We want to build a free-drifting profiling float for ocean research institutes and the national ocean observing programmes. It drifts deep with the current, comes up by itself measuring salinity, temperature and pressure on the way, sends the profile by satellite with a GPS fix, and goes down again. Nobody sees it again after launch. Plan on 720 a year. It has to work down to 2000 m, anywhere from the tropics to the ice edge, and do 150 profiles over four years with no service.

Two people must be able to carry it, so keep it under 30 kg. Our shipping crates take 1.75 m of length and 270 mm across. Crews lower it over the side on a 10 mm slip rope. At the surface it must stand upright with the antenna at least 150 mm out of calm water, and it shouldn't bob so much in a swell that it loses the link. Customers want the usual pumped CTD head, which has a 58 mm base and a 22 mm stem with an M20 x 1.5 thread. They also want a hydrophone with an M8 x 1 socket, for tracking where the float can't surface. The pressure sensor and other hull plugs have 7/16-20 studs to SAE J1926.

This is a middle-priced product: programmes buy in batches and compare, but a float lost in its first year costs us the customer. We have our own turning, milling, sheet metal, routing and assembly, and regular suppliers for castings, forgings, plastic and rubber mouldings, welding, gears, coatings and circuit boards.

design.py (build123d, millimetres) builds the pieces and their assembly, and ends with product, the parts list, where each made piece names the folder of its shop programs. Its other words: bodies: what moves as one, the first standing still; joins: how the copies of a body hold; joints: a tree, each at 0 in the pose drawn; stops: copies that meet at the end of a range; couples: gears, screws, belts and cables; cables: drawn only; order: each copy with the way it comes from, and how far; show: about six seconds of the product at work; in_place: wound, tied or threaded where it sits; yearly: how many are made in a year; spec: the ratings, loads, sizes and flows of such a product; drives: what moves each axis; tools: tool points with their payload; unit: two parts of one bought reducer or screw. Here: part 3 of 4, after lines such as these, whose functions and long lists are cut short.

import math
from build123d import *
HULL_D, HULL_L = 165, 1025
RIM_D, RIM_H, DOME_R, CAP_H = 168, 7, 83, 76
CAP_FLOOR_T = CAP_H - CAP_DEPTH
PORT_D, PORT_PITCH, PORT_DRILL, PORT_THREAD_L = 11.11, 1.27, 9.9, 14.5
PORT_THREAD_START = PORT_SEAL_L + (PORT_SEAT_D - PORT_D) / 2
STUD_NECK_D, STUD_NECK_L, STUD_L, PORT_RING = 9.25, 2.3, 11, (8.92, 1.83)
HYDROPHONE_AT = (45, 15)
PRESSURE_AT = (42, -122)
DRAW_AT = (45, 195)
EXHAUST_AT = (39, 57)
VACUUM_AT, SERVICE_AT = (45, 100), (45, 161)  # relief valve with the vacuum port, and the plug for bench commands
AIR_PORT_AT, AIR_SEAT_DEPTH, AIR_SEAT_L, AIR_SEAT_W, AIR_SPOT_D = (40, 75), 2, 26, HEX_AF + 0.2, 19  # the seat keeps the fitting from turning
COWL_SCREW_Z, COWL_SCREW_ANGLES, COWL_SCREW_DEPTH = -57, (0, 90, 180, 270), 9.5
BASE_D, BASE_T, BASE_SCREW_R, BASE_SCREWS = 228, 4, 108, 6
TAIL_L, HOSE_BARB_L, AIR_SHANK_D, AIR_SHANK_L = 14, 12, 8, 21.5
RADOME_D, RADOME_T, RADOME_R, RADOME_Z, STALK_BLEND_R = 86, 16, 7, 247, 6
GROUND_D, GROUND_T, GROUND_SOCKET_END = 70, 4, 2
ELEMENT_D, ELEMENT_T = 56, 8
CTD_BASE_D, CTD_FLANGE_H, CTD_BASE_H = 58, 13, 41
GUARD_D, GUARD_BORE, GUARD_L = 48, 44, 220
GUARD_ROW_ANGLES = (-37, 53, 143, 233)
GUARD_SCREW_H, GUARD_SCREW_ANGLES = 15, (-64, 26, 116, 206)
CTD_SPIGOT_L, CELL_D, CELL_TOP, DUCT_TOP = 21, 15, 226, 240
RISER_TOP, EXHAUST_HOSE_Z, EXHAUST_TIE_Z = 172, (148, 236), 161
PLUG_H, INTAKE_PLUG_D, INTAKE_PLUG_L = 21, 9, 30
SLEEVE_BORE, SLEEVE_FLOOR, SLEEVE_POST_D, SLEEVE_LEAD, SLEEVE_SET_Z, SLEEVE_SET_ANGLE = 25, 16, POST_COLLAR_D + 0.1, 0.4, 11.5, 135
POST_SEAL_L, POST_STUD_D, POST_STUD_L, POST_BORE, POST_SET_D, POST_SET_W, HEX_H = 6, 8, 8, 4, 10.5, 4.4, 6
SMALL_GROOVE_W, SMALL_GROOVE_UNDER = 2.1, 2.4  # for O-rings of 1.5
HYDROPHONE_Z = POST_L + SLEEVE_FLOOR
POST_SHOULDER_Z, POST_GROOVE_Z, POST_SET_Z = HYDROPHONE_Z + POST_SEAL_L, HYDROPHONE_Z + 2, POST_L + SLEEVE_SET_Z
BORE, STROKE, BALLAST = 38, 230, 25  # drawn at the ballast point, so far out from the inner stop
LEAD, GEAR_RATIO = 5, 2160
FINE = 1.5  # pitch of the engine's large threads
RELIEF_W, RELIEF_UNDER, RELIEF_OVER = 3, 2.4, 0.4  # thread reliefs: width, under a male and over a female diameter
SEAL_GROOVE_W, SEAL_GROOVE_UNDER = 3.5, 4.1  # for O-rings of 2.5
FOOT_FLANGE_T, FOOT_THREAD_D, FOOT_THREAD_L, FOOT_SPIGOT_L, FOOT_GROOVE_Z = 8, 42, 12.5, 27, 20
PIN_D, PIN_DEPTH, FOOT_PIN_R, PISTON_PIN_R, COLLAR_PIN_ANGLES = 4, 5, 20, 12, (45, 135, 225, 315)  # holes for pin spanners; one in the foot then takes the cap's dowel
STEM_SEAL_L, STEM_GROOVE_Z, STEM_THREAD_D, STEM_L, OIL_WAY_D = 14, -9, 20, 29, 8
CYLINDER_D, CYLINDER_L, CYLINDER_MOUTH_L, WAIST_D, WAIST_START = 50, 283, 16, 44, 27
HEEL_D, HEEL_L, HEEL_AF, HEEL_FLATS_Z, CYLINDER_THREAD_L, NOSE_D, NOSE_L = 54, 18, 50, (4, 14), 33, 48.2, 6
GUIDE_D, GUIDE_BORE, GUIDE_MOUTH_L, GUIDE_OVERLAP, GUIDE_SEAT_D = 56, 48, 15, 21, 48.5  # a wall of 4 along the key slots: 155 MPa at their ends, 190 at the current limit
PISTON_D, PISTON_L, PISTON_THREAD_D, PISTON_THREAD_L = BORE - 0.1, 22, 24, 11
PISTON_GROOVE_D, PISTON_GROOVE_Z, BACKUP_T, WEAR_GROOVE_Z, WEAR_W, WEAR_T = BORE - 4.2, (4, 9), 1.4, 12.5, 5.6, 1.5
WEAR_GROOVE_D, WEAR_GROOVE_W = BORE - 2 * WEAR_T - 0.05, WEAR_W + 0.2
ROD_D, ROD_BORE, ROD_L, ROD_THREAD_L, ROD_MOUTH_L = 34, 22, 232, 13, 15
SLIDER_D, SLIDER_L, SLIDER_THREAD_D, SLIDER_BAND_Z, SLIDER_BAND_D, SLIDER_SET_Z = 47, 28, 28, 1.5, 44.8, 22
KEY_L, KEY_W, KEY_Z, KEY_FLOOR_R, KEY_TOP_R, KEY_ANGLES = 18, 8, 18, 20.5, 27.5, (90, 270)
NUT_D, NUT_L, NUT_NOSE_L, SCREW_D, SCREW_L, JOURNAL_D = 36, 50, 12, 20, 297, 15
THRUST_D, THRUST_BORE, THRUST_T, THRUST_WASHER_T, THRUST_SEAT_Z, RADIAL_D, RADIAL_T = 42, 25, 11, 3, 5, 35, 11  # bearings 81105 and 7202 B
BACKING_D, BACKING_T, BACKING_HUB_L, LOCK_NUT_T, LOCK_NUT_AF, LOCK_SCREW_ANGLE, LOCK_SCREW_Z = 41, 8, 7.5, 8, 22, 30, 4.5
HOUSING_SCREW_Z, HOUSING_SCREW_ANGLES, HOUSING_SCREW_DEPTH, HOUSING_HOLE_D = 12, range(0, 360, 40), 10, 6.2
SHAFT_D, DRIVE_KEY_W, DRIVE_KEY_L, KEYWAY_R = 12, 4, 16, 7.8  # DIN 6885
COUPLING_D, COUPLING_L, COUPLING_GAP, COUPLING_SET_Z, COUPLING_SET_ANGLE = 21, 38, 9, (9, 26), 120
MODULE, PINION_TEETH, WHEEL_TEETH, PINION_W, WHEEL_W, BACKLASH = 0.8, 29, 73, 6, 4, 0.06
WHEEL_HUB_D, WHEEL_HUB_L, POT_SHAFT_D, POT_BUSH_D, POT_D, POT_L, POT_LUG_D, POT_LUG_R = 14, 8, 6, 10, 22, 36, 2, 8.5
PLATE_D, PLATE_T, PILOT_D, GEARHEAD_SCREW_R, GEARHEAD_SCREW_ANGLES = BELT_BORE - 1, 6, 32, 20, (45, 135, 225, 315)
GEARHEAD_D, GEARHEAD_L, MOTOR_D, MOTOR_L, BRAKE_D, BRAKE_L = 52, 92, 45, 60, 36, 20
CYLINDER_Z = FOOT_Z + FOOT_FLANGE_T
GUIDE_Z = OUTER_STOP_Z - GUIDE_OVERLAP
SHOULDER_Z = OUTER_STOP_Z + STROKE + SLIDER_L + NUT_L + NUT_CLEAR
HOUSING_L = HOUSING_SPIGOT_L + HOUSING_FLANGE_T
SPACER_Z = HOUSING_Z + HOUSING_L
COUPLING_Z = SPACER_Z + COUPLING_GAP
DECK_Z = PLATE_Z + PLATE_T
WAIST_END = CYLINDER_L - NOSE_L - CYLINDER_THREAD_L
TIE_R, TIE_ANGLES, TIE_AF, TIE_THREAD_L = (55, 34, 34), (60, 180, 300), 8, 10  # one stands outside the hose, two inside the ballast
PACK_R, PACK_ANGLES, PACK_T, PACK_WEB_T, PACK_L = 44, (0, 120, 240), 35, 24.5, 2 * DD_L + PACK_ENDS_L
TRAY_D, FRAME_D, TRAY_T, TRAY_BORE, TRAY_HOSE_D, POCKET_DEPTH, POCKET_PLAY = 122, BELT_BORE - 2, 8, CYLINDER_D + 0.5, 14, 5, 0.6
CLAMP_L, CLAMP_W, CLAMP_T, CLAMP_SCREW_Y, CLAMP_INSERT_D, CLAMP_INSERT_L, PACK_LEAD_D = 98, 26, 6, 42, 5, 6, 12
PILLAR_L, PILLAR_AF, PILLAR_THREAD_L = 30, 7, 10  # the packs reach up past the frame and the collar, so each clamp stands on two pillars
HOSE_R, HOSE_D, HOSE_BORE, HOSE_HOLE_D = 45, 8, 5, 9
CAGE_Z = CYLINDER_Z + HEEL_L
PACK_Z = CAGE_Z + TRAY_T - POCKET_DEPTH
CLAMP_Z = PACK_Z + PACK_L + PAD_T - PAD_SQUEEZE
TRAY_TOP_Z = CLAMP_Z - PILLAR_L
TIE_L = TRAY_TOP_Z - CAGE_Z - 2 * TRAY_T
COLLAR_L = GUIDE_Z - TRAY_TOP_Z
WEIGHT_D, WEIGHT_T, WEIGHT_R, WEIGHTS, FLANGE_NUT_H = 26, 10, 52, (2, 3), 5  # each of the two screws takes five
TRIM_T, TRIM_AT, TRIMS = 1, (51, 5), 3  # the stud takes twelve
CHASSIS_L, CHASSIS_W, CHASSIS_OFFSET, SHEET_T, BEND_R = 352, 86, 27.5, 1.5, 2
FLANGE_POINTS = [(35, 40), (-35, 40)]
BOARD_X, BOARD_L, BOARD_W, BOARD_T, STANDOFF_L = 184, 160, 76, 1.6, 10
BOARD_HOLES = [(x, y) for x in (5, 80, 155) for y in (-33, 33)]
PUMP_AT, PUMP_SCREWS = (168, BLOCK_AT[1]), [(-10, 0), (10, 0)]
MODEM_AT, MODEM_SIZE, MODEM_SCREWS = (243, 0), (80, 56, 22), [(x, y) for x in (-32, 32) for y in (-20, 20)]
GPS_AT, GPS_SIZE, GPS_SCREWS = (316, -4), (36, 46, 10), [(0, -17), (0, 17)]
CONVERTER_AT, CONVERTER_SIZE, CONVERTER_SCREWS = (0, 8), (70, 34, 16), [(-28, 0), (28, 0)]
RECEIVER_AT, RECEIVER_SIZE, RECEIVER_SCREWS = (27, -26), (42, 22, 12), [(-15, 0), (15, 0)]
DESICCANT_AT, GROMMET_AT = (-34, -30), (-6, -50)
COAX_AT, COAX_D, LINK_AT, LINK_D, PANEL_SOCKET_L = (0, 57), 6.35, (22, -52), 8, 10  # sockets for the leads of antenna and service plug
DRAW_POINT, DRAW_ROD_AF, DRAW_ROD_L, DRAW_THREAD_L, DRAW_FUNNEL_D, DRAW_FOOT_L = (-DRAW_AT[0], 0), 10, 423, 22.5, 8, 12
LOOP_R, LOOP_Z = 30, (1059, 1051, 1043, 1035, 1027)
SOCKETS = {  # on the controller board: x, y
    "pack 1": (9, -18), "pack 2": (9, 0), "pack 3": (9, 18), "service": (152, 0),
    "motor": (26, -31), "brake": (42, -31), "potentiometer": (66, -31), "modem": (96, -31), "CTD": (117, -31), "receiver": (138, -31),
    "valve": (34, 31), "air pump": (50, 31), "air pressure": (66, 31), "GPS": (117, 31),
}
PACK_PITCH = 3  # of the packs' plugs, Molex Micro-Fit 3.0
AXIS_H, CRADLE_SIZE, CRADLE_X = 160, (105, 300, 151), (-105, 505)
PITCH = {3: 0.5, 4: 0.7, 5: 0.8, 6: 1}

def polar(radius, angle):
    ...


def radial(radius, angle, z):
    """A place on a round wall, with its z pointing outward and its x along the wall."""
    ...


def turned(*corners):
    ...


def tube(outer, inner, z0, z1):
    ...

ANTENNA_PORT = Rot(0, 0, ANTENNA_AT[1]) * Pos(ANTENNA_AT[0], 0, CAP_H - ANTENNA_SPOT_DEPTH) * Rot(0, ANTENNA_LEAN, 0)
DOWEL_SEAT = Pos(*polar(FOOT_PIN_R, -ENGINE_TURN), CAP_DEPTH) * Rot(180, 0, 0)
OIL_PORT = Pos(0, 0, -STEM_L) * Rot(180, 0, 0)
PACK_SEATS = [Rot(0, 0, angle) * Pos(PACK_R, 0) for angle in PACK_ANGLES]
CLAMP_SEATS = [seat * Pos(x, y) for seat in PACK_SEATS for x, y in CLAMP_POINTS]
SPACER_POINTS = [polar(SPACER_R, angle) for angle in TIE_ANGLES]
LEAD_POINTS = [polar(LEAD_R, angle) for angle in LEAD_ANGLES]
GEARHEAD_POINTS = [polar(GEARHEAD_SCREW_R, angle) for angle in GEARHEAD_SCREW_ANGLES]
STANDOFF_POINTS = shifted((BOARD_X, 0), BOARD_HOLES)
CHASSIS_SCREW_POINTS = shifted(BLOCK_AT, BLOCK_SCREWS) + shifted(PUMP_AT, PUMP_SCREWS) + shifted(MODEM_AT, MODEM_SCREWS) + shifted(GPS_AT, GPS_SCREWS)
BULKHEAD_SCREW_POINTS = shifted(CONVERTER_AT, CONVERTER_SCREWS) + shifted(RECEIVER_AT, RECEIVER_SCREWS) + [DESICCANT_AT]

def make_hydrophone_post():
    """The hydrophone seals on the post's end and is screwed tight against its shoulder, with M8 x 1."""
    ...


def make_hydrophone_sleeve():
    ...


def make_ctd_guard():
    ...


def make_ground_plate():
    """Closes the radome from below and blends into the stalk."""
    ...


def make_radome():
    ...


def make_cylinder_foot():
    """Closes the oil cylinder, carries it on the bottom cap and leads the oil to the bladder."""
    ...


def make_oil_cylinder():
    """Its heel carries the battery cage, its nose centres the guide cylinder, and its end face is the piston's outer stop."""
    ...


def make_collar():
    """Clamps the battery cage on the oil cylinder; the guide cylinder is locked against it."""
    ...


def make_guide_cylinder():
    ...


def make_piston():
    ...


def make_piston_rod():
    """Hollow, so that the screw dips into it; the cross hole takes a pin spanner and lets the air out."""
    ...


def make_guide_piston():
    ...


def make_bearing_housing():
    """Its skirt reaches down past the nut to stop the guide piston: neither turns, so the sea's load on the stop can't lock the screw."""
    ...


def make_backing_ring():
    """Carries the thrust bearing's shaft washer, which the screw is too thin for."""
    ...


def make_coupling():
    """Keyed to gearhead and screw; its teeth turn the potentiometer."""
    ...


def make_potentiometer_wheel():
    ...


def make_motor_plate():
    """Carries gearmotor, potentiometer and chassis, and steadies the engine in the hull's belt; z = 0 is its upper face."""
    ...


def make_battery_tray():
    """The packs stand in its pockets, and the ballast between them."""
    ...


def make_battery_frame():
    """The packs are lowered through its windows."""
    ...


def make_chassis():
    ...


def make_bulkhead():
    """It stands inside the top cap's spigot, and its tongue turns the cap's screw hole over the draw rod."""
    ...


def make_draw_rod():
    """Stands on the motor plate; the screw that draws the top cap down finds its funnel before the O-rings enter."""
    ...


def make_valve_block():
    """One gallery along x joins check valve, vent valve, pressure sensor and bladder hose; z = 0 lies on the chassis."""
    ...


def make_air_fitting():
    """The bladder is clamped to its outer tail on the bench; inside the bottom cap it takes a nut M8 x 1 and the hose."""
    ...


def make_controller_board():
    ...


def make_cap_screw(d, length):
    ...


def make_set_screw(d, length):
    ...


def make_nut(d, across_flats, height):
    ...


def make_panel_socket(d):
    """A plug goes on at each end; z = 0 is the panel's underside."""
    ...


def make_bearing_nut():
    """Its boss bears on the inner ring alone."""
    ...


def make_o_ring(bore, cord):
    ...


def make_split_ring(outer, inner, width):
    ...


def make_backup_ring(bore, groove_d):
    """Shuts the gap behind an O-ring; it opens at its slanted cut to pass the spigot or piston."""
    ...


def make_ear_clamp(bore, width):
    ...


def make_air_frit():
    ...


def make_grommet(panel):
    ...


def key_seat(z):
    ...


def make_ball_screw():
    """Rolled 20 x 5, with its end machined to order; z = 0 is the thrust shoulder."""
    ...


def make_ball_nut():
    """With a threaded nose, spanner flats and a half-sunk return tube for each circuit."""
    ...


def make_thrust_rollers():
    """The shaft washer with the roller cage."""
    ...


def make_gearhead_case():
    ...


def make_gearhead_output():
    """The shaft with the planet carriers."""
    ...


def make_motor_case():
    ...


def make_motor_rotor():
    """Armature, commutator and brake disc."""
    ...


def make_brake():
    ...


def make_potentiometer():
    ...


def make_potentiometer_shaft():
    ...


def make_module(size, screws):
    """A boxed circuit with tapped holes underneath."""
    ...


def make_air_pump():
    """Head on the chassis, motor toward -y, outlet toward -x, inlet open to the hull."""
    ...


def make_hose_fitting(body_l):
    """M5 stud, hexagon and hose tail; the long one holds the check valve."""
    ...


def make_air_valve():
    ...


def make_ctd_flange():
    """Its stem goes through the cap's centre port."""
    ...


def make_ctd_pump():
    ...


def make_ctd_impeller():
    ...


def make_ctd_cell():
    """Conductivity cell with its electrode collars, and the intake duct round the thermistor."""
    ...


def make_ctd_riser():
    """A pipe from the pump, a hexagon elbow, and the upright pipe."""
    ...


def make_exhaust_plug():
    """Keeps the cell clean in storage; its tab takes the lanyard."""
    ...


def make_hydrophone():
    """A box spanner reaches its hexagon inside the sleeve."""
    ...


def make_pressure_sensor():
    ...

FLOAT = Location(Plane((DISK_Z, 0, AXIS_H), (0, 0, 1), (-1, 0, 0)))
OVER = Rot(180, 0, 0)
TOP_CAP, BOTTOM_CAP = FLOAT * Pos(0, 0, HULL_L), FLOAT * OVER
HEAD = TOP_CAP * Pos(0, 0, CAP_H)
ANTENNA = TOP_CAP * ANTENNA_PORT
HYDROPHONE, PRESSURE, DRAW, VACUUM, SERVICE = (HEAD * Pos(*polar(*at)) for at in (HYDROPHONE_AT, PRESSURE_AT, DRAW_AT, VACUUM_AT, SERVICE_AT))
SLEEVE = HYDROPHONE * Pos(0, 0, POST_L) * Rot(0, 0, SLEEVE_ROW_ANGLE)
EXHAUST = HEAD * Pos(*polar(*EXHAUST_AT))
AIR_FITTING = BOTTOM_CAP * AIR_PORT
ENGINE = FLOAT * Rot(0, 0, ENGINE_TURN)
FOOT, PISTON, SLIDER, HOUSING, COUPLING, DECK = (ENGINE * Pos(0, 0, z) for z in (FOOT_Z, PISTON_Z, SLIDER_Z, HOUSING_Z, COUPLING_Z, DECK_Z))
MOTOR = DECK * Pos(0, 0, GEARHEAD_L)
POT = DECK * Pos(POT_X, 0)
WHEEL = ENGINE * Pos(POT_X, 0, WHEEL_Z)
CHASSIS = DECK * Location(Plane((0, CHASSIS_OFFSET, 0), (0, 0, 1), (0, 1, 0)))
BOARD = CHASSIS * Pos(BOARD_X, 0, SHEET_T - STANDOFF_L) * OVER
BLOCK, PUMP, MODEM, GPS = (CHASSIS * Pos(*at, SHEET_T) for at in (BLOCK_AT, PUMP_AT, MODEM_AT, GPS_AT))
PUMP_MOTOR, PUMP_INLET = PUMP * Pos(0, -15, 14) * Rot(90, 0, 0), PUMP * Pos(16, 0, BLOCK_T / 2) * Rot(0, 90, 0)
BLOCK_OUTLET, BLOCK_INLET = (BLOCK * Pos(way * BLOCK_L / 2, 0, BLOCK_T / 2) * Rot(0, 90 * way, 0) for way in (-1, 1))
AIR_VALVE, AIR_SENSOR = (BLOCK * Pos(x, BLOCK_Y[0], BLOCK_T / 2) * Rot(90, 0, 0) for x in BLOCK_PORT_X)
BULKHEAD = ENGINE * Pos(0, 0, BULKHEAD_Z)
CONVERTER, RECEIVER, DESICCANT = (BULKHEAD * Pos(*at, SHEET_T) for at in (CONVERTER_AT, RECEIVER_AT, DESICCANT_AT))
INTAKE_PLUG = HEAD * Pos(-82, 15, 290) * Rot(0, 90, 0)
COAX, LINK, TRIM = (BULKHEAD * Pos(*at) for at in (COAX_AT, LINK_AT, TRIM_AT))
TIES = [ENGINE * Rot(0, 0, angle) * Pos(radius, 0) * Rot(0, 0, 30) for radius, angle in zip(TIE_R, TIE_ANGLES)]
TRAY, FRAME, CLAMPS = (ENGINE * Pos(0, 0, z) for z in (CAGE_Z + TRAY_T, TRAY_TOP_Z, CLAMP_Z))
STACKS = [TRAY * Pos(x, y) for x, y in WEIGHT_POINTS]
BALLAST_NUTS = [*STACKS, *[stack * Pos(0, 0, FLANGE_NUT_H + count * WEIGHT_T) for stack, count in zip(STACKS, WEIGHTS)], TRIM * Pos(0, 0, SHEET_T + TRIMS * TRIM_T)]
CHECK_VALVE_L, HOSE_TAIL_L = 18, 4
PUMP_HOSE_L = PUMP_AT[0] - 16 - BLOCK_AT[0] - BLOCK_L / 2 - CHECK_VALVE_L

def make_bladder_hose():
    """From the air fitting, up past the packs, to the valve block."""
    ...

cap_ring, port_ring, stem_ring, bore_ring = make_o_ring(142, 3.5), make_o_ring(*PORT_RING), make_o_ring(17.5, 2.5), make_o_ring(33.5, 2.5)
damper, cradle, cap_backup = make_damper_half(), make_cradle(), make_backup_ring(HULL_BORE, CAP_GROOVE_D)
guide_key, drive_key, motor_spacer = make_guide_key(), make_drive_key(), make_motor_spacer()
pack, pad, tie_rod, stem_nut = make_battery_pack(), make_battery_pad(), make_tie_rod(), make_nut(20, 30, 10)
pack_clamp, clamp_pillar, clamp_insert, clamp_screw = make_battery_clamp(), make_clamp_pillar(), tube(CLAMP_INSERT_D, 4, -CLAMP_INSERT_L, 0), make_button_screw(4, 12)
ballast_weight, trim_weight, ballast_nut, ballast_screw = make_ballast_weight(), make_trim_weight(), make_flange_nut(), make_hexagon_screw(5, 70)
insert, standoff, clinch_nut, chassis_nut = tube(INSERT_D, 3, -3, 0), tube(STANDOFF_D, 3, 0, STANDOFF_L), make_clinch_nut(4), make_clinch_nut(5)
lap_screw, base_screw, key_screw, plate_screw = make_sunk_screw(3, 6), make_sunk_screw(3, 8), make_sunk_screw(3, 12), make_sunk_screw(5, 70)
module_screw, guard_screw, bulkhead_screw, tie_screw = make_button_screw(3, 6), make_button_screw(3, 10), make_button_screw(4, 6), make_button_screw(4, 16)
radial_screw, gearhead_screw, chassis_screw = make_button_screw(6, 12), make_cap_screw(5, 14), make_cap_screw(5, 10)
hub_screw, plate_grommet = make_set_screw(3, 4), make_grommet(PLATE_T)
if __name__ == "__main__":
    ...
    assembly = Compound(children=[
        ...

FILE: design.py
        ANTENNA * Pos(0, 0, RADOME_Z) * make_ground_plate(),  # Ground plate-1
        ANTENNA * Pos(0, 0, RADOME_Z + GROUND_T) * tube(ELEMENT_D - 0.2, 0, 0, ELEMENT_T),  # Antenna element-1
        ANTENNA * Pos(0, 0, RADOME_Z) * make_radome(),  # Radome-1
        HYDROPHONE * make_hydrophone_post(),  # Hydrophone post-1
        SLEEVE * make_hydrophone_sleeve(),  # Hydrophone sleeve-1
        SLEEVE * radial(POST_SET_D / 2 + 10, SLEEVE_SET_ANGLE, SLEEVE_SET_Z) * make_set_screw(4, 10),  # Sleeve set screw-1
        HYDROPHONE * Pos(0, 0, HYDROPHONE_Z) * make_hydrophone(),  # Hydrophone-1
        HYDROPHONE * Pos(0, 0, POST_GROOVE_Z + SMALL_GROOVE_W / 2) * make_o_ring(7.5, 1.5),  # Hydrophone O-ring-1
        PRESSURE * make_pressure_sensor(),  # Pressure sensor-1
        HEAD * make_ctd_flange(),  # CTD flange-1
        HEAD * make_ctd_pump(),  # CTD pump-1
        HEAD * Pos(0, 0, 22.1) * make_ctd_impeller(),  # CTD impeller-1
        HEAD * make_ctd_cell(),  # CTD cell-1
        HEAD * Rot(0, 0, EXHAUST_AT[1]) * make_ctd_riser(),  # CTD riser-1
        HEAD * Pos(0, 0, CTD_BASE_H) * Rot(0, 0, GUARD_ROW_ANGLES[0]) * make_ctd_guard(),  # CTD guard-1
        *[HEAD * radial(GUARD_D / 2, angle, CTD_BASE_H + GUARD_SCREW_H) * guard_screw for angle in GUARD_SCREW_ANGLES],  # Guard screw
        EXHAUST * tube(13, 7.8, *EXHAUST_HOSE_Z),  # Exhaust hose-1
        EXHAUST * Pos(0, 0, EXHAUST_TIE_Z) * Rot(0, 0, 20) * make_ear_clamp(12.6, 7),  # Exhaust clamp-1
        EXHAUST * Pos(0, 0, EXHAUST_HOSE_Z[1]) * make_exhaust_plug(),  # Exhaust plug-1
        INTAKE_PLUG * turned((0, 0), (INTAKE_PLUG_D, 0, -1.5), (INTAKE_PLUG_D, -INTAKE_PLUG_L, 2), (0, -INTAKE_PLUG_L)),  # Intake plug-1
        *[place * Pos(0, 0, STEM_GROOVE_Z + SEAL_GROOVE_W / 2) * stem_ring for place in (FOOT, HEAD)],  # Stem O-ring
        *[place * Pos(0, 0, -CAP_FLOOR_T) * OVER * stem_nut for place in (FOOT, HEAD)],  # Stem nut
        FOOT * make_cylinder_foot(),  # Cylinder foot-1
        BOTTOM_CAP * DOWEL_SEAT * Pos(0, 0, -PIN_DEPTH) * turned((0, 0), (PIN_D, 0, -0.4), (PIN_D, 2 * PIN_DEPTH, -0.4), (0, 2 * PIN_DEPTH)),  # Foot dowel-1
        FOOT * Pos(0, 0, FOOT_FLANGE_T + FOOT_GROOVE_Z + SEAL_GROOVE_W / 2) * bore_ring,  # Foot O-ring-1
        ENGINE * Pos(0, 0, CYLINDER_Z) * make_oil_cylinder(),  # Oil cylinder-1
        ENGINE * Pos(0, 0, GUIDE_Z - COLLAR_L) * make_collar(),  # Collar-1
        ENGINE * Pos(0, 0, GUIDE_Z) * make_guide_cylinder(),  # Guide cylinder-1
        PISTON * make_piston(),  # Piston-1
        PISTON * Pos(0, 0, (sum(PISTON_GROOVE_Z) - BACKUP_T) / 2) * bore_ring,  # Piston O-ring-1
        PISTON * Pos(0, 0, PISTON_GROOVE_Z[1] - BACKUP_T) * make_backup_ring(BORE, PISTON_GROOVE_D),  # Backup ring-1
        PISTON * Pos(0, 0, WEAR_GROOVE_Z + 0.1) * make_split_ring(WEAR_GROOVE_D + 2 * WEAR_T, WEAR_GROOVE_D, WEAR_W),  # Piston wear band-1
        PISTON * Pos(0, 0, PISTON_L) * make_piston_rod(),  # Piston rod-1
        SLIDER * make_guide_piston(),  # Guide piston-1
        SLIDER * Pos(0, 0, SLIDER_BAND_Z + 0.1) * make_split_ring(SLIDER_BAND_D + 2 * WEAR_T, SLIDER_BAND_D, WEAR_W),  # Guide wear band-1
        *[SLIDER * radial(KEY_TOP_R, angle, KEY_Z) * guide_key for angle in KEY_ANGLES],  # Guide key
        *[SLIDER * radial(KEY_TOP_R, angle, KEY_Z) * key_screw for angle in KEY_ANGLES],  # Key screw
        SLIDER * radial(SLIDER_THREAD_D / 2 + 8, 0, SLIDER_SET_Z) * make_set_screw(4, 8),  # Nut set screw-1
        SLIDER * Pos(0, 0, SLIDER_L) * Rot(0, 0, KEY_ANGLES[1]) * make_ball_nut(),  # Ball nut-1
        ENGINE * Pos(0, 0, SHOULDER_Z) * make_ball_screw(),  # Ball screw-1
        ENGINE * Pos(0, 0, SHOULDER_Z) * make_backing_ring(),  # Backing ring-1
        ENGINE * Pos(0, 0, SHOULDER_Z + BACKING_T) * make_thrust_rollers(),  # Thrust bearing rollers-1
        HOUSING * Pos(0, 0, THRUST_SEAT_Z) * tube(THRUST_D, THRUST_BORE + 1, -THRUST_WASHER_T, 0),  # Thrust bearing washer-1
        HOUSING * make_bearing_housing(),  # Bearing housing-1
        *[HOUSING * radial(GUIDE_D / 2, angle, HOUSING_SCREW_Z) * radial_screw for angle in HOUSING_SCREW_ANGLES],  # Housing screw
        HOUSING * Pos(0, 0, HOUSING_L - RADIAL_T) * turned((25.1, 0), (RADIAL_D, 0, -0.6), (RADIAL_D, RADIAL_T, -0.6), (25.1, RADIAL_T)),  # Bearing outer ring-1
        HOUSING * Pos(0, 0, HOUSING_L - RADIAL_T) * tube(24.9, JOURNAL_D, 0, RADIAL_T),  # Bearing inner ring-1
        HOUSING * Pos(0, 0, HOUSING_L) * make_bearing_nut(),  # Bearing nut-1
        HOUSING * radial(JOURNAL_D / 2 + 3, LOCK_SCREW_ANGLE, HOUSING_L + LOCK_SCREW_Z) * make_set_screw(3, 3),  # Lock screw-1
        COUPLING * make_coupling(),  # Coupling-1
        *[COUPLING * key_seat(z) * drive_key for z in (COUPLING_SET_Z[0], COUPLING_L - COUPLING_SET_Z[0])],  # Drive key
        *[COUPLING * radial(SHAFT_D / 2 + 4, COUPLING_SET_ANGLE, z) * hub_screw for z in COUPLING_SET_Z],  # Coupling set screw
        *[ENGINE * Pos(x, y, SPACER_Z) * motor_spacer for x, y in SPACER_POINTS],  # Motor spacer
        DECK * make_motor_plate(),  # Motor plate-1
        *[DECK * Pos(x, y) * plate_screw for x, y in SPACER_POINTS],  # Plate screw
        *[DECK * Pos(x, y, -PLATE_T) * plate_grommet for x, y in LEAD_POINTS],  # Plate grommet
        DECK * make_gearhead_case(),  # Gearhead case-1
        DECK * make_gearhead_output(),  # Gearhead output-1
        *[DECK * Pos(x, y, -PLATE_T) * OVER * gearhead_screw for x, y in GEARHEAD_POINTS],  # Gearhead screw
        MOTOR * make_motor_case(),  # Motor case-1
        MOTOR * make_motor_rotor(),  # Motor rotor-1

        MOTOR * Pos(0, 0, MOTOR_L) * make_brake(),  # Brake-1
        POT * make_potentiometer(),  # Potentiometer-1
        POT * make_potentiometer_shaft(),  # Potentiometer shaft-1
        POT * Pos(0, 0, -PLATE_T) * OVER * make_nut(POT_BUSH_D, 14, 2.5),  # Potentiometer nut-1
        WHEEL * make_potentiometer_wheel(),  # Potentiometer wheel-1
        WHEEL * radial(POT_SHAFT_D / 2 + 3.5, 0, -WHEEL_HUB_L / 2) * hub_screw,  # Wheel set screw-1
        TRAY * make_battery_tray(),  # Battery tray-1
        FRAME * make_battery_frame(),  # Battery frame-1
        *[ENGINE * seat * Pos(0, 0, PACK_Z) * pack for seat in PACK_SEATS],  # Battery pack
        *[ENGINE * seat * Pos(0, 0, PACK_Z + PACK_L) * pad for seat in PACK_SEATS],  # Battery pad
        *[CLAMPS * seat * pack_clamp for seat in PACK_SEATS],  # Battery clamp
        *[FRAME * seat * clamp_insert for seat in CLAMP_SEATS],  # Clamp insert
        *[FRAME * seat * clamp_pillar for seat in CLAMP_SEATS],  # Clamp pillar
        *[CLAMPS * seat * Pos(0, 0, CLAMP_T) * clamp_screw for seat in CLAMP_SEATS],  # Clamp screw
        *[tie * Pos(0, 0, CAGE_Z + TRAY_T) * tie_rod for tie in TIES],  # Tie rod
        *[tie * seat * tie_screw for seat in (Pos(0, 0, CAGE_Z) * OVER, Pos(0, 0, TRAY_TOP_Z)) for tie in TIES],  # Tie screw
        *[stack * Pos(0, 0, -TRAY_T) * OVER * ballast_screw for stack in STACKS],  # Ballast screw
        *[stack * Pos(0, 0, FLANGE_NUT_H + k * WEIGHT_T) * ballast_weight for stack, count in zip(STACKS, WEIGHTS) for k in range(count)],  # Ballast weight
        *[place * ballast_nut for place in BALLAST_NUTS],  # Ballast nut
        TRIM * turned((0, 0), (5, 0), (5, 20, -0.6), (0, 20)),  # Trim stud-1
        *[TRIM * Pos(0, 0, SHEET_T + k * TRIM_T) * trim_weight for k in range(TRIMS)],  # Trim weight
        DECK * Pos(*DRAW_POINT) * Rot(0, 0, 30) * make_draw_rod(),  # Draw rod-1
        DECK * Pos(*DRAW_POINT, -PLATE_T) * OVER * make_cap_screw(5, 16),  # Rod screw-1
        CHASSIS * make_chassis(),  # Chassis-1
        *[DECK * Pos(x, y, SHEET_T) * chassis_nut for x, y in FLANGE_POINTS],  # Chassis nut
        *[DECK * Pos(x, y, -PLATE_T) * OVER * chassis_screw for x, y in FLANGE_POINTS],  # Chassis screw
        *[CHASSIS * Pos(x, y, SHEET_T) * OVER * standoff for x, y in STANDOFF_POINTS],  # Standoff
        *[BULKHEAD * Pos(x, y, -SHEET_T) * OVER * clinch_nut for x, y in FLANGE_POINTS],  # Clinch nut
        BOARD * make_controller_board(),  # Controller board-1
        *[BOARD * Pos(x, y, BOARD_T) * module_screw for x, y in BOARD_HOLES],  # Board screw
        *[CHASSIS * Pos(x, y) * OVER * module_screw for x, y in CHASSIS_SCREW_POINTS],  # Module screw
        MODEM * make_module(MODEM_SIZE, MODEM_SCREWS),  # Modem-1
        GPS * make_module(GPS_SIZE, GPS_SCREWS),  # GPS receiver-1
        BLOCK * make_valve_block(),  # Valve block-1
        AIR_VALVE * make_air_valve(),  # Air valve-1
        AIR_VALVE * tube(6.9, 0, 3, 21),  # Air valve plunger-1
        AIR_SENSOR * turned((2, -4.5), (5, -4.5), (5, 0), (14, 0), (14, 24, -1), (0, 24), (0, 2), (2, 2)),  # Air pressure sensor-1
        BLOCK_INLET * make_hose_fitting(CHECK_VALVE_L),  # Check valve-1
        BLOCK_OUTLET * make_hose_fitting(HOSE_TAIL_L),  # Hose tail-1
        PUMP * make_air_pump(),  # Air pump-1
        PUMP_MOTOR * turned((0, -7.9), (2, -7.9), (2, 3.1), (15, 3.1), (15, 30.9), (0, 30.9)),  # Air pump rotor-1
        PUMP_INLET * turned((HOSE_BORE + 0.35, 0), (10, 0), (10, 15, -1), (3, 15), (3, 10), (HOSE_BORE + 0.35, 10)),  # Air filter-1
        BLOCK_INLET * Pos(0, 0, CHECK_VALVE_L) * tube(HOSE_D, HOSE_BORE, 0, PUMP_HOSE_L),  # Pump hose-1
        ENGINE * make_bladder_hose(),  # Bladder hose-1
        AIR_FITTING * make_air_fitting(),  # Air fitting-1
        AIR_FITTING * Pos(0, 0, AIR_SEAT_DEPTH - CAP_FLOOR_T) * OVER * make_nut(AIR_SHANK_D, 13, 4),  # Air nut-1
        AIR_FITTING * Pos(0, 0, HEX_H + TAIL_L) * make_air_frit(),  # Air frit-1
        BULKHEAD * make_bulkhead(),  # Bulkhead-1
        *[BULKHEAD * Pos(x, y, SHEET_T) * bulkhead_screw for x, y in FLANGE_POINTS],  # Bulkhead screw
        BULKHEAD * Pos(*GROMMET_AT) * make_grommet(SHEET_T),  # Bulkhead grommet-1
        COAX * make_panel_socket(COAX_D),  # Coax socket-1
        COAX * Pos(0, 0, SHEET_T) * make_nut(COAX_D, 8, 2),  # Coax nut-1
        LINK * make_panel_socket(LINK_D),  # Service socket-1
        LINK * Pos(0, 0, SHEET_T) * make_nut(LINK_D, 13, 4),  # Socket nut-1
        *[BULKHEAD * Pos(x, y) * OVER * module_screw for x, y in BULKHEAD_SCREW_POINTS],  # Deck screw
        CONVERTER * make_module(CONVERTER_SIZE, CONVERTER_SCREWS),  # CTD converter-1
        RECEIVER * make_module(RECEIVER_SIZE, RECEIVER_SCREWS),  # Acoustic receiver-1
        DESICCANT * turned((3, 0), (24, 0), (24, 30, 2), (0, 30), (0, 6), (3, 6)),  # Desiccant-1
        *[Pos(x, 0) * cradle for x in CRADLE_X],  # Foam cradle
    ])


# ======== Product

def point(place, x=0, y=0, z=0):
    return [round(v, 3) for v in (place * Pos(x, y, z)).position]


def way(place, x=0, y=0, z=1):
    return [round(v, 5) for v in (place * Pos(x, y, z)).position - place.position]


def copies(name, first, last=None):
    """The first so many copies, or those from first to last."""
    return [f"{name}-{k}" for k in (range(first, last + 1) if last else range(1, first + 1))]


def thread(male, d, pitch, start, end, place=Location()):
    return {"male": male, "d": d, "pitch": pitch, "from": point(place, z=start), "to": point(place, z=end)}


def made(material, finish, *threads, **words):
    return {"material": material, "finish": finish, **({"threads": list(threads)} if threads else {}), **words}


def bought(name, finish, material, grams, *threads, **words):
    return {"bought": name, "grams": grams, **made(material, finish, *threads, **words)}


def stainless(name, finish="stainless steel"):
    return {"bought": name, "material": "stainless steel 316", "finish": finish}


def o_ring(size, shore):
    """70 Shore A before a backup ring, 90 where the O-ring alone bridges the gap at 202 bar."""
    return {"bought": f"ORING {size}", "material": f"rubber NBR, {shore} Shore A", "finish": "black rubber"}


def feet(points):
    return [thread(False, 3, PITCH[3], 0, 6, Pos(x, y)) for x, y in points]


def lead(d, finish, *corners):
    """A cable along straight runs, with bends of three and a half diameters."""
    corners = [Vector(c) for c in corners]
    through = [(corners[0], (corners[1] - corners[0]).normalized())]
    for before, corner, after in zip(corners, corners[1:], corners[2:]):
        come, go = (corner - before).normalized(), (after - corner).normalized()
        reach = max(3.5 * d * math.tan(math.radians(come.get_angle(go)) / 2), 2 * d)
        through += [(corner - come * reach, come), (corner + go * reach, go)]
    through.append((corners[-1], through[-1][1]))
    return {"d": d, "finish": finish, "through": [["hull", [round(v, 2) for v in at], [round(v, 3) for v in along]] for at, along in through]}


def inside(*corners):
    return [point(ENGINE, *corner) for corner in corners]


def service_loop(k, start, end):
    """Slack under the top cap, so that it lifts 130 from the tube before its leads are unplugged."""
    return inside(*[(*polar(LOOP_R, angle), LOOP_Z[k]) for angle in range(start, end + (1 if end > start else -1), 45 if end > start else -45)])


def socket(name, lift, back=25):
    """The last corners of a lead: along the board so high over it, then down into its socket."""
    x, y = SOCKETS[name]
    return [point(BOARD, x - back, y, lift), point(BOARD, x, y, lift), point(BOARD, x, y, BOARD_T + 1)]


def round_the_edge(name, start, place, wide=14, lift=31):
    """A lead from behind the chassis, round its nearer edge and the draw rod, into a socket."""
    x, y = SOCKETS[name]
    edge = math.copysign(CHASSIS_W / 2 + wide, y)
    far = (BOARD.inverse() * place * Pos(*start)).position
    return [point(BOARD, *corner) for corner in (far, (far.X, edge, far.Z), (x, edge, lift), (x, y, lift), (x, y, BOARD_T + 1))]


def put(names, place=FLOAT, along=(0, 0, 1), travel=40, **words):
    return {"put": names if isinstance(names, list) else [names], "from": way(place, *along), "travel": travel, **words}


def put_radially(name, place, angles, travel=25):
    return [put(f"{name}-{k}", place, (*polar(1, angle), 0), travel) for k, angle in enumerate(angles, 1)]


def lower(name, angle, lift):
    """It comes in from the side, so high over its place, and is lowered."""
    return {"put": [name], "path": [way(ENGINE, z=lift), way(ENGINE, *polar(HULL_D / 2, angle), 0)]}


def group(name, first, *steps):
    return {"group": name, "steps": [{"put": first if isinstance(first, list) else [first]}, *steps]}


DOWN = (0, 0, -1)
ALUMINIUM, SHEET, STAINLESS, ACETAL = "aluminium 6061-T6", "aluminium 5052-H32", "stainless steel 316", "acetal (POM)"
YELLOW, YELLOW_PLASTIC, HARD_ANODISED, BARE = "#e2d91e paint", "#dcd228 plastic", "#46494a anodised", "aluminium"
STUD_THREAD = thread(True, PORT_D, PORT_PITCH, -STUD_NECK_L, -STUD_L)
AIR_STUD = thread(True, 5, PITCH[5], 0, -4.5)
GEARMOTOR = "DC motor 12 V 7 W, 4.6 ohm, with planetary gearbox 2160:1, 52 across, 30 N m, and power-off brake 0.1 N m"
BALL_SCREW = "ball screw 20 x 5 with nose-threaded nut of three circuits, 52 kN static, ends machined"
THRUST_BEARING = "cylindrical roller thrust bearing 81105, 25 x 42 x 11, 69 kN static, 25 kN dynamic"
ANGULAR_BEARING = "angular contact ball bearing 7202 B, 15 x 35 x 11, 17 kN static along the axis"
POTENTIOMETER = "wirewound potentiometer 10 kohm, 20 turns, with slip clutch and locating lug"
CTD = "pumped CTD sensor head for 2000 dbar, with pump motor 12 V 0.3 W"
AIR_PUMP = "diaphragm air pump with DC motor 12 V 3 W, 2 l/min, 0.8 bar"
VENT_VALVE = "solenoid valve 2/2 normally closed, 12 V 0.7 W, M5 with sealing ring"
BUTYL = "rubber NBR"


def port_thread(place):
    return thread(False, PORT_D, PORT_PITCH, -PORT_THREAD_START, -PORT_THREAD_L, place)


def end_threads(d, length, low, high):
    return thread(False, d, PITCH[d], 0, low), thread(False, d, PITCH[d], length - high, length)


MADE = {
    "Hull tube": made(ALUMINIUM, YELLOW),
    "Top cap": made(ALUMINIUM, HARD_ANODISED, port_thread(ANTENNA_PORT), *[port_thread(Pos(*polar(*at), CAP_H)) for at in (HYDROPHONE_AT, PRESSURE_AT, DRAW_AT, VACUUM_AT, SERVICE_AT)]),
    "Bottom cap": made(ALUMINIUM, HARD_ANODISED),
    "Damper half": made(ACETAL, "white plastic"),  # stiff enough to stay in its shallow groove while the float hangs on the slip rope
    "Cowling": made("HDPE", YELLOW_PLASTIC),
    "Cowling base": made("HDPE", YELLOW_PLASTIC),
    "Oil bladder top": made(BUTYL, "black rubber"),
    "Oil bladder bottom": made(BUTYL, "black rubber"),
    "Air bladder top": made(BUTYL, "black rubber"),
    "Air bladder bottom": made(BUTYL, "black rubber"),
    "Seal plug": made(STAINLESS, "stainless steel", STUD_THREAD),
    "Antenna base": made(STAINLESS, YELLOW, STUD_THREAD),
    "Antenna stalk": made(ALUMINIUM, YELLOW),
    "Ground plate": made(ALUMINIUM, YELLOW),
    "Radome": made("ABS", YELLOW),
    "Hydrophone post": made(STAINLESS, "stainless steel", STUD_THREAD, thread(True, POST_STUD_D, 1, POST_SHOULDER_Z + 1.5, POST_SHOULDER_Z + POST_STUD_L)),
    "Hydrophone sleeve": made(ACETAL, "black plastic"),
    "CTD guard": made(ALUMINIUM, "#23262b anodised"),
    "Cylinder foot": made(ALUMINIUM, HARD_ANODISED, thread(True, FOOT_THREAD_D, FINE, FOOT_FLANGE_T + RELIEF_W, FOOT_FLANGE_T + FOOT_THREAD_L), thread(True, STEM_THREAD_D, FINE, -STEM_SEAL_L - RELIEF_W, -STEM_L), port_thread(OIL_PORT)),
    "Oil fitting": made(ALUMINIUM, HARD_ANODISED, STUD_THREAD),
    "Oil cylinder": made(ALUMINIUM, HARD_ANODISED, thread(False, FOOT_THREAD_D, FINE, 0, CYLINDER_MOUTH_L - RELIEF_W), thread(True, CYLINDER_D, FINE, WAIST_END, CYLINDER_L - NOSE_L)),
    "Collar": made(ALUMINIUM, BARE, thread(False, CYLINDER_D, FINE, 0, COLLAR_L)),
    "Guide cylinder": made(ALUMINIUM, BARE, thread(False, CYLINDER_D, FINE, 0, GUIDE_MOUTH_L - RELIEF_W)),
    "Piston": made(ALUMINIUM, HARD_ANODISED, thread(True, PISTON_THREAD_D, FINE, PISTON_L + RELIEF_W, PISTON_L + PISTON_THREAD_L)),
    "Piston rod": made(ALUMINIUM, BARE, thread(False, PISTON_THREAD_D, FINE, 0, ROD_MOUTH_L - RELIEF_W), thread(True, SLIDER_THREAD_D, FINE, ROD_L + RELIEF_W, ROD_L + ROD_THREAD_L)),
    "Guide piston": made(ALUMINIUM, BARE, thread(False, SLIDER_THREAD_D, FINE, 0, SLIDER_L)),
    "Guide key": made(ACETAL, "white plastic"),
    "Bearing housing": made(ALUMINIUM, BARE),
    "Backing ring": made("alloy steel 42CrMo4", "steel"),
    "Coupling": made("steel C45", "blackened steel"),
    "Potentiometer wheel": made(ALUMINIUM, BARE),
    "Motor spacer": made(ALUMINIUM, BARE),
    "Motor plate": made(ALUMINIUM, BARE),
    "Battery tray": made("HDPE", "white plastic"),
    "Battery frame": made("HDPE", "white plastic"),
    "Battery clamp": made("HDPE", "white plastic"),
    "Battery pad": made("foam", "dark grey plastic"),
    "Tie rod": made(ALUMINIUM, BARE, *end_threads(4, TIE_L, TIE_THREAD_L, TIE_THREAD_L)),
    "Ballast weight": made("mild steel S235", "zinc steel"),
    "Trim weight": made("mild steel S235", "zinc steel"),
    "Draw rod": made(ALUMINIUM, BARE, *end_threads(5, DRAW_ROD_L, DRAW_FOOT_L, DRAW_THREAD_L)),
    "Chassis": made(SHEET, BARE),
    "Bulkhead": made(SHEET, BARE),
    "Valve block": made(ALUMINIUM, BARE),
    "Air fitting": made(STAINLESS, "stainless steel", thread(True, AIR_SHANK_D, 1, AIR_SEAT_DEPTH - CAP_FLOOR_T + 3, -AIR_SHANK_L)),
    "Controller board": made("FR4", "green plastic"),
}

BOUGHT = {
    "Cap O-ring": o_ring("142x3.5", 70), "Port O-ring": o_ring("8.92x1.83", 90), "Stem O-ring": o_ring("17.5x2.5", 90), "Foot O-ring": o_ring("33.5x2.5", 90), "Piston O-ring": o_ring("33.5x2.5", 70),
    "Hydrophone O-ring": o_ring("7.5x1.5", 90), "Feed O-ring": o_ring("5.5x1.5", 90),
    "Damper insert": stainless("INSERT M3x3"), "Cowling insert": stainless("INSERT M3x3"), "Clamp insert": {"bought": "INSERT M4x6"}, "Clamp screw": stainless("ISO7380 M4x12"),
    "Damper screw": stainless("ISO10642 M3x6"), "Base screw": stainless("ISO10642 M3x8"), "Key screw": stainless("ISO10642 M3x12"), "Plate screw": stainless("ISO10642 M5x70"),
    "Cowling screw": stainless("ISO7380 M6x12", "dark grey paint"), "Guard screw": stainless("ISO7380 M3x10"), "Housing screw": stainless("ISO7380 M6x12"), "Bulkhead screw": stainless("ISO7380 M4x6"),
    "Board screw": stainless("ISO7380 M3x6"), "Module screw": stainless("ISO7380 M3x6"), "Deck screw": stainless("ISO7380 M3x6"),
    "Draw screw": stainless("ISO7380 M5x35"), "Rod screw": stainless("ISO4762 M5x16"), "Chassis screw": stainless("ISO4762 M5x10"), "Gearhead screw": stainless("ISO4762 M5x14"),
    "Tie screw": stainless("ISO7380 M4x16"), "Ballast screw": stainless("ISO4017 M5x70"), "Sleeve set screw": stainless("ISO4026 M4x10"),
    "Nut set screw": stainless("ISO4026 M4x8"), "Coupling set screw": stainless("ISO4026 M3x4"), "Wheel set screw": stainless("ISO4026 M3x4"), "Lock screw": stainless("ISO4026 M3x3"),
    "Stem nut": {"bought": "ISO4035 M20x1.5", "material": ALUMINIUM, "finish": HARD_ANODISED}, "Air nut": stainless("ISO4035 M8x1"), "Socket nut": stainless("ISO4035 M8x0.75"),
    "Anode screw": stainless("ISO10642 M5x20"), "Top anode screw": stainless("ISO10642 M5x35"), "Foot dowel": stainless("ISO2338 4x10"),
    "Standoff": {"bought": f"STANDOFF M3x{STANDOFF_L}"}, "Clinch nut": {"bought": "CLINCH M4"}, "Chassis nut": {"bought": "CLINCH M5"}, "Trim stud": {"bought": "STUD M5x20"},
    "Ballast nut": bought("serrated flange nut DIN 6923 M5", "stainless steel", STAINLESS, 1.7, thread(False, 5, PITCH[5], 0, FLANGE_NUT_H)),
    "Bearing nut": bought("ball-screw lock nut M15 x 1, 22 across flats, tapped for a locking screw", "blackened steel", "steel C45", 14, thread(False, JOURNAL_D, 1, 0, LOCK_NUT_T),
                          thread(False, 3, PITCH[3], 0, (JOURNAL_D - LOCK_NUT_AF) / 2, radial(LOCK_NUT_AF / 2, LOCK_SCREW_ANGLE, LOCK_SCREW_Z))),
    "Bearing outer ring": bought(ANGULAR_BEARING, "steel", "bearing steel 100Cr6", 26),
    "Bearing inner ring": bought(ANGULAR_BEARING, "steel", "bearing steel 100Cr6", 19),
    "Anode": bought("aluminium-zinc-indium anode 22 x 12, countersunk for M5", BARE, "aluminium", 11),
    "Top anode": bought("aluminium-zinc-indium anode 22 x 27, countersunk for M5", BARE, "aluminium", 26),
    "Fill plug": bought("barbed hose plug 8", "white plastic", ACETAL, 1.5),
    "Fill clamp": bought("ear clamp 13.8 x 7", "stainless steel", STAINLESS, 2, flexible=True),
    "Air frit": bought("sintered filter plug M5, 20 micron", "stainless steel", "sintered stainless steel", 1.2, thread(True, 5, PITCH[5], 0, -5)),
    "Thrust bearing rollers": bought(THRUST_BEARING, "steel", "bearing steel 100Cr6", 35),
    "Thrust bearing washer": bought(THRUST_BEARING, "steel", "bearing steel 100Cr6", 20),
    "Cowling sleeve": bought("knurled compression limiter 8 x 6.2 x 4.5", "stainless steel", STAINLESS, 0.7),
    "Drive key": bought("parallel key DIN 6885 A 4 x 4 x 16", "steel", "steel C45", 1.9),
    "Backup ring": bought("scarf-cut PTFE backup ring 33.8 x 38 x 1.4", "white plastic", "PTFE", 0.7, flexible=True),
    "Cap backup ring": bought("scarf-cut PTFE backup ring 142.5 x 148 x 1.4", "white plastic", "PTFE", 3.8, flexible=True),
    "Piston wear band": bought("split PTFE wear band 38 x 35 x 5.6", "brown plastic", "PTFE", 2, flexible=True),
    "Guide wear band": bought("split PTFE wear band 48 x 45 x 5.6", "brown plastic", "PTFE", 3, flexible=True),
    "Ball screw": bought(BALL_SCREW, "steel", "hardened shaft steel", 730, thread(True, JOURNAL_D, 1, SPACER_Z - SHOULDER_Z - 1.5, COUPLING_Z - SHOULDER_Z - 0.5)),
    "Ball nut": bought(BALL_SCREW, "blackened steel", "bearing steel 100Cr6", 315, thread(True, SLIDER_THREAD_D, FINE, 0, -NUT_NOSE_L)),
    "Gearhead case": bought(GEARMOTOR, "steel", "steel C45", 480, *[thread(False, 5, PITCH[5], 0, 10, Pos(x, y)) for x, y in GEARHEAD_POINTS]),
    "Gearhead output": bought(GEARMOTOR, "steel", "steel C45", 440),
    "Motor case": bought(GEARMOTOR, "black paint", "steel DC01", 190),
    "Motor rotor": bought(GEARMOTOR, "copper", "copper", 80),
    "Brake": bought(GEARMOTOR, "zinc steel", "steel DC01", 60),
    "Potentiometer": bought(POTENTIOMETER, "blue plastic", "PBT-GF30", 24, thread(True, POT_BUSH_D, 0.75, 0, -10)),
    "Potentiometer shaft": bought(POTENTIOMETER, "stainless steel", "stainless steel 303", 9),
    "Potentiometer nut": bought("panel nut M10 x 0.75", "brass", "brass C360", 2, thread(False, POT_BUSH_D, 0.75, 0, 2.5)),
    "Battery pack": bought("primary lithium battery pack 15 V 30 Ah, four DD cells, with protection diodes, fuse, thermal fuse and lead", "#2456a8 plastic", "PVC", 900),  # 150 profiles take 72 Ah
    "Clamp pillar": bought(f"hexagon spacer M4 x {PILLAR_L}, male and female, {PILLAR_AF} across flats", BARE, ALUMINIUM, 3.3,
                           thread(True, 4, PITCH[4], 0, -CLAMP_INSERT_L), thread(False, 4, PITCH[4], PILLAR_L - PILLAR_THREAD_L, PILLAR_L)),
    "Plate grommet": bought("rubber grommet 9 for a 14 hole in 6", "black rubber", "rubber NBR", 1.2),
    "Bulkhead grommet": bought("rubber grommet 9 for a 14 hole in 1.5", "black rubber", "rubber NBR", 0.8),
    "Modem": bought("Iridium satellite modem 15 V 4 W, with a GPS port on its antenna switch", "light grey paint", ALUMINIUM, 130, *feet(MODEM_SCREWS)),
    "GPS receiver": bought("GPS receiver module 15 V 0.4 W", "zinc steel", "steel DC01", 15, *feet(GPS_SCREWS)),
    "CTD converter": bought("CTD converter module 15 V 0.5 W, serial line at 5 V", "dark green paint", ALUMINIUM, 45, *feet(CONVERTER_SCREWS)),
    "Acoustic receiver": bought("RAFOS acoustic receiver module 15 V 0.1 W", "zinc steel", ALUMINIUM, 18, *feet(RECEIVER_SCREWS)),
    "Desiccant": bought("silica gel cartridge 24 x 30, M3 foot", "orange plastic", "PP", 12, *feet([(0, 0)])),
    "Air pump": bought(AIR_PUMP, "black plastic", "PPS-GF40", 50, *feet(PUMP_SCREWS)),
    "Air pump rotor": bought(AIR_PUMP, "copper", "copper", 15),
    "Air filter": bought("push-on inlet filter 10 x 15, which keeps the hull's dust from the valves", "white plastic", "PP", 1),
    "Air valve": bought(VENT_VALVE, "chrome", "brass C360", 45, AIR_STUD),
    "Air valve plunger": bought(VENT_VALVE, "stainless steel", "stainless steel 430", 5),
    "Air pressure sensor": bought("pressure sensor 0 to 2 bar absolute, 5 V, M5 with sealing ring", "stainless steel", "stainless steel 304", 15, AIR_STUD),
    "Check valve": bought("check valve M5 with sealing ring and hose tail 5", "brass", "brass C360", 9, AIR_STUD),
    "Hose tail": bought("hose tail M5 with sealing ring, for hose 5", "brass", "brass C360", 3, AIR_STUD),
    "Pump hose": bought("polyurethane hose 8 x 5", "#3a8fd0 plastic", "TPU", 1.5, tube=HOSE_D),
    "Bladder hose": bought("polyurethane hose 8 x 5", "#3a8fd0 plastic", "TPU", 28, tube=HOSE_D),
    "Oil clamp": bought("ear clamp 19.8 x 7", "stainless steel", STAINLESS, 3, flexible=True),
    "Air clamp": bought("ear clamp 13.8 x 7", "stainless steel", STAINLESS, 2, flexible=True),
    "Antenna element": bought("potted GPS and Iridium patch element 56 x 8, 50 ohm", "#c9b98a plastic", "ceramic", 45),
    "Feed-through": bought("glass-sealed coax feed-through 8, 50 ohm, 350 bar, with a lead at each end", "stainless steel", STAINLESS, 5),
    "Antenna potting": bought("epoxy potting resin", "black plastic", "epoxy", 20),
    "Coax socket": bought("SMA panel adapter, socket to socket, 1/4-36", "brass", "brass C360", 4, thread(True, COAX_D, 0.706, 0, PANEL_SOCKET_L)),
    "Coax nut": bought("panel nut 1/4-36", "brass", "brass C360", 0.5, thread(False, COAX_D, 0.706, 0, 2)),
    "Service socket": bought("keyed three-pole panel coupler M8 x 0.75", "black plastic", "PA6", 3, thread(True, LINK_D, 0.75, 0, PANEL_SOCKET_L)),

    "Service plug": bought("three-pole underwater bulkhead connector 7/16-20 SAE J1926, 350 bar, with blanking cap and lead", "stainless steel", STAINLESS, 25, STUD_THREAD),
    "Relief valve": bought("pressure relief valve 7/16-20 SAE J1926 with vacuum port, opens outward at 0.35 bar, tight against 600 bar", "stainless steel", STAINLESS, 28, STUD_THREAD),
    "Hydrophone": bought("hydrophone 16 x 64 for 2000 m, 17 across flats, M8 x 1 socket", "black plastic", STAINLESS, 40, thread(False, POST_STUD_D, 1, POST_SEAL_L + 2.5, POST_SEAL_L + POST_STUD_L + 2)),
    "Pressure sensor": bought("pressure sensor 0 to 2000 dbar, 7/16-20 SAE J1926", "stainless steel", "titanium grade 2", 22, STUD_THREAD),
    "CTD flange": bought(CTD, "stainless steel", "titanium grade 2", 150, thread(True, STEM_THREAD_D, FINE, -STEM_SEAL_L, -STEM_L)),
    "CTD pump": bought(CTD, "#23262b plastic", ACETAL, 150, *[thread(False, 3, PITCH[3], -0.15, -9, radial(GUARD_BORE / 2, angle, CTD_BASE_H + GUARD_SCREW_H)) for angle in GUARD_SCREW_ANGLES]),
    "CTD impeller": bought(CTD, "white plastic", ACETAL, 3),
    "CTD cell": bought(CTD, "black plastic", ACETAL, 95),
    "CTD riser": bought(CTD, "stainless steel", "titanium grade 2", 26),
    "Exhaust hose": bought("clear silicone hose 13 x 8", "clear", "silicone", 8, tube=13),
    "Exhaust clamp": bought("nylon hose clamp 13 x 7", "white plastic", "PA6", 1, flexible=True),
    "Exhaust plug": bought("nylon hose plug 8 with lanyard tab", "white plastic", "PA6", 5),
    "Intake plug": bought("silicone plug 9 x 30 on a lanyard", "white plastic", "silicone", 2),
    "Foam cradle": bought("polyethylene foam cradle 300 x 151 x 105 for a 165 tube", "white plastic", "foam", 100),
}

CTD_UNIT = ["CTD flange-1", "CTD pump-1", "CTD impeller-1", "CTD cell-1", "CTD riser-1"]
GEARMOTOR_UNIT = ["Gearhead case-1", "Gearhead output-1", "Motor case-1", "Motor rotor-1", "Brake-1"]
UP_THE_HULL, TO_SET_SCREWS = way(FLOAT), (*polar(1, COUPLING_SET_ANGLE), 0)
BESIDE_MOTOR_Z = DECK_Z + 125


def pack_leads(k, name, *corners):
    """Plus and minus, side by side from a pack to its socket."""
    start, hole = polar(PACK_R, PACK_ANGLES[k]), LEAD_POINTS[k]
    route = inside((*start, PACK_Z + PACK_L), (*start, CLAMP_Z + 35), (*hole, CLAMP_Z + 110), (*hole, DECK_Z + 35), *corners) + socket(name, 44, 35)
    return [lead(1.8, finish, *[Vector(corner) + Vector(way(BOARD, 0, y, 0)) for corner in route]) for finish, y in (("red plastic", -PACK_PITCH / 2), ("black plastic", PACK_PITCH / 2))]


product = {
    "name": "Ocean profiling float, 2000 m",
    "yearly": 720,
    "pieces": {**{name: {"folder": name.lower().replace(" ", "_"), **words} for name, words in MADE.items()}, **BOUGHT},
    # The thrust bearing's cage turns at half the screw's speed, and the bladders swell
    "bodies": {
        "hull": ["Hull tube-1"],
        "piston": ["Piston-1", "Piston O-ring-1", "Backup ring-1", "Piston wear band-1", "Piston rod-1", "Guide piston-1", "Guide wear band-1", *copies("Guide key", 2), *copies("Key screw", 2), "Nut set screw-1", "Ball nut-1"],
        "screw": ["Ball screw-1", "Backing ring-1", "Thrust bearing rollers-1", "Bearing inner ring-1", "Bearing nut-1", "Lock screw-1", "Coupling-1", *copies("Drive key", 2), *copies("Coupling set screw", 2), "Gearhead output-1"],
        "motor rotor": ["Motor rotor-1"],
        "potentiometer": ["Potentiometer shaft-1", "Potentiometer wheel-1", "Wheel set screw-1"],
        "air pump": ["Air pump rotor-1"],
        "air valve": ["Air valve plunger-1"],
        "CTD pump": ["CTD impeller-1"],
    },
    # Every thread without a lock nut or an O-ring is fitted with thread locker
    "joins": [
        *[["Hull tube-1", cradle, "rests"] for cradle in copies("Foam cradle", 2)],
        *[[f"Damper insert-{k + 1}", f"Damper half-{k // 2 + 1}", "press"] for k in range(4)],  # the inserts are knurled and set with heat
        *[[insert, "Cowling-1", "press"] for insert in copies("Cowling insert", BASE_SCREWS) + copies("Cowling sleeve", len(COWL_SCREW_ANGLES))],
        *[[insert, "Battery frame-1", "press"] for insert in copies("Clamp insert", len(CLAMP_SEATS))],
        *[[name, "Chassis-1", "press"] for name in copies("Standoff", len(BOARD_HOLES)) + copies("Clinch nut", 2) + copies("Chassis nut", 2)],
        ["Trim stud-1", "Bulkhead-1", "press"], ["Foot dowel-1", "Bottom cap-1", "press"],
        ["Oil bladder top-1", "Oil bladder bottom-1", "glue"], ["Air bladder top-1", "Air bladder bottom-1", "glue"],  # the seams are vulcanised
        ["Oil clamp-1", "Oil bladder top-1", "clamp"], ["Fill clamp-1", "Oil bladder bottom-1", "clamp"], ["Air clamp-1", "Air bladder top-1", "clamp"], ["Exhaust clamp-1", "Exhaust hose-1", "clamp"],
        ["Oil bladder top-1", "Oil fitting-1", "press"], ["Oil bladder bottom-1", "Fill plug-1", "press"], ["Air bladder top-1", "Air fitting-1", "press"],  # necks and hoses are stretched over barbs
        ["Antenna stalk-1", "Antenna base-1", "glue"], ["Antenna stalk-1", "Ground plate-1", "glue"],  # epoxy; the sea presses each joint onto its shoulder
        ["Antenna element-1", "Ground plate-1", "glue"], ["Radome-1", "Ground plate-1", "glue"], ["Antenna potting-1", "Antenna stalk-1", "glue"],
        ["Exhaust hose-1", "CTD riser-1", "press"], ["Exhaust plug-1", "Exhaust hose-1", "press"],
        ["Pump hose-1", "Check valve-1", "press"], ["Pump hose-1", "Air pump-1", "press"], ["Air filter-1", "Air pump-1", "press"], ["Bladder hose-1", "Hose tail-1", "press"], ["Bladder hose-1", "Air fitting-1", "press"],
        ["Bearing outer ring-1", "Bearing housing-1", "press"], ["Thrust bearing washer-1", "Bearing housing-1", "press"], ["Thrust bearing rollers-1", "Backing ring-1", "press"], ["Backing ring-1", "Ball screw-1", "press"],
    ],
    "joints": [
        {"name": "piston", "type": "slide", "on": "hull", "moves": "piston", "at": point(SLIDER), "axis": way(FLOAT, *DOWN), "range": [-BALLAST, STROKE - BALLAST]},
        {"name": "screw", "type": "hinge", "on": "hull", "moves": "screw", "at": point(HOUSING, z=HOUSING_L - RADIAL_T / 2), "axis": UP_THE_HULL},
        {"name": "motor rotor", "type": "hinge", "on": "hull", "moves": "motor rotor", "at": point(MOTOR, z=MOTOR_L / 2), "axis": UP_THE_HULL},
        {"name": "potentiometer", "type": "hinge", "on": "hull", "moves": "potentiometer", "at": point(POT), "axis": UP_THE_HULL},  # it ends after 20 turns, of which the stroke takes 18.3, and slips there
        {"name": "air pump", "type": "hinge", "on": "hull", "moves": "air pump", "at": point(PUMP_MOTOR), "axis": way(PUMP_MOTOR)},
        {"name": "air valve", "type": "slide", "on": "hull", "moves": "air valve", "at": point(AIR_VALVE, z=12), "axis": way(AIR_VALVE), "range": [0, 1.5]},
        {"name": "CTD pump", "type": "hinge", "on": "hull", "moves": "CTD pump", "at": point(HEAD, z=25), "axis": UP_THE_HULL},
    ],
    "stops": [
        {"joint": "piston", "at": -BALLAST, "between": ["Guide piston-1", "Bearing housing-1"]},
        {"joint": "piston", "at": STROKE - BALLAST, "between": ["Guide piston-1", "Oil cylinder-1"]},
        {"joint": "air valve", "at": 0, "between": ["Air valve plunger-1", "Air valve-1"]},
        {"joint": "air valve", "at": 1.5, "between": ["Air valve plunger-1", "Air valve-1"]},
    ],
    "couples": [
        {"follows": "screw", "drive": "piston", "ratio": 360 / LEAD, "between": ["Ball screw-1", "Ball nut-1"], "unit": True},
        {"follows": "motor rotor", "drive": "screw", "ratio": GEAR_RATIO, "between": ["Motor rotor-1", "Gearhead output-1"], "unit": True},
        {"follows": "potentiometer", "drive": "screw", "ratio": -PINION_TEETH / WHEEL_TEETH, "between": ["Potentiometer wheel-1", "Coupling-1"]},
    ],
    "drives": [
        # At 2000 dbar: 23.4 kN with the seal's friction, x 5 mm / 2 pi / 0.9, and 1.7 N m for thrust bearing and keys = 22.4 N m, 0.73 A.
        # The motor gives 19 mN m x 2160 x 0.6 = 24.6 N m, and 27.1 at the current limit; 3500 rpm / 2160 x 5 mm = 0.135 mm/s = 0.153 ml/s
        {"joint": "piston", "by": ["Motor case-1", "Motor rotor-1"], "rated": 25700, "peak": 28300, "speed": 0.135, "brake": True},
        {"joint": "air pump", "by": ["Air pump-1", "Air pump rotor-1"], "rated": 0.006, "peak": 0.02, "speed": 18000},
        {"joint": "air valve", "by": ["Air valve-1", "Air valve plunger-1"], "rated": 2, "peak": 3, "speed": 50},
        {"joint": "CTD pump", "by": ["CTD pump-1", "CTD impeller-1"], "rated": 0.0007, "peak": 0.002, "speed": 12000},
    ],
    "tools": [{"on": "CTD cell-1", "at": point(HEAD, z=DUCT_TOP), "payload_kg": 0}],
    # Rails: 15 V (12.5 under load) from three packs (J1 to J3), through a diode each and a 3 A fuse, 2 A at most; 5 V from U1, 30 mA.
    # Piston motor 0.73 A: H-bridge U3, limited to 0.85 A out (28.3 kN) and 0.36 A in (8 kN), J4.   Brake 0.2 A to lift, pulsed down to 0.06 A: Q1, J5.
    # Air pump 0.25 A: Q2, J7.   Air valve 0.06 A: Q3, J8.   Both are pulsed down to 12 V.
    # Potentiometer J6, air pressure J9 and hull vacuum U5: an analogue input each, and 5 V through Q5 while they are read; asleep the float takes 0.06 mA.
    # Modem J10, GPS J11, CTD converter J12 (it feeds cell, pump and pressure sensor), acoustic receiver J13: 15 V, enable and a serial line each.
    # Service plug J15: ground and a serial line, for the mission, the ballast tank and the test on deck. Every lead of the head is plugged in on top of the bulkhead.
    # The two-pole plugs are of three series, so that none fits a socket of another kind: Micro-Fit for the packs, JST VH for the motor, JST XH for brake, pump and valve.
    # Each lead but the packs' wires and the coaxial ones is a sheathed cable that holds all its cores. The last cable is the plugs' lanyard.
    # Stop: a magnet on the hull closes reed switch SW1, which holds the controller in reset; every drive then drops out and the brake closes.
    "cables": [
        *pack_leads(0, "pack 1", (18, -38, BESIDE_MOTOR_Z)),
        *pack_leads(1, "pack 3", (-58, -16, DECK_Z + 80), (-18, -38, BESIDE_MOTOR_Z)),
        *pack_leads(2, "pack 2", (0, -44, BESIDE_MOTOR_Z)),
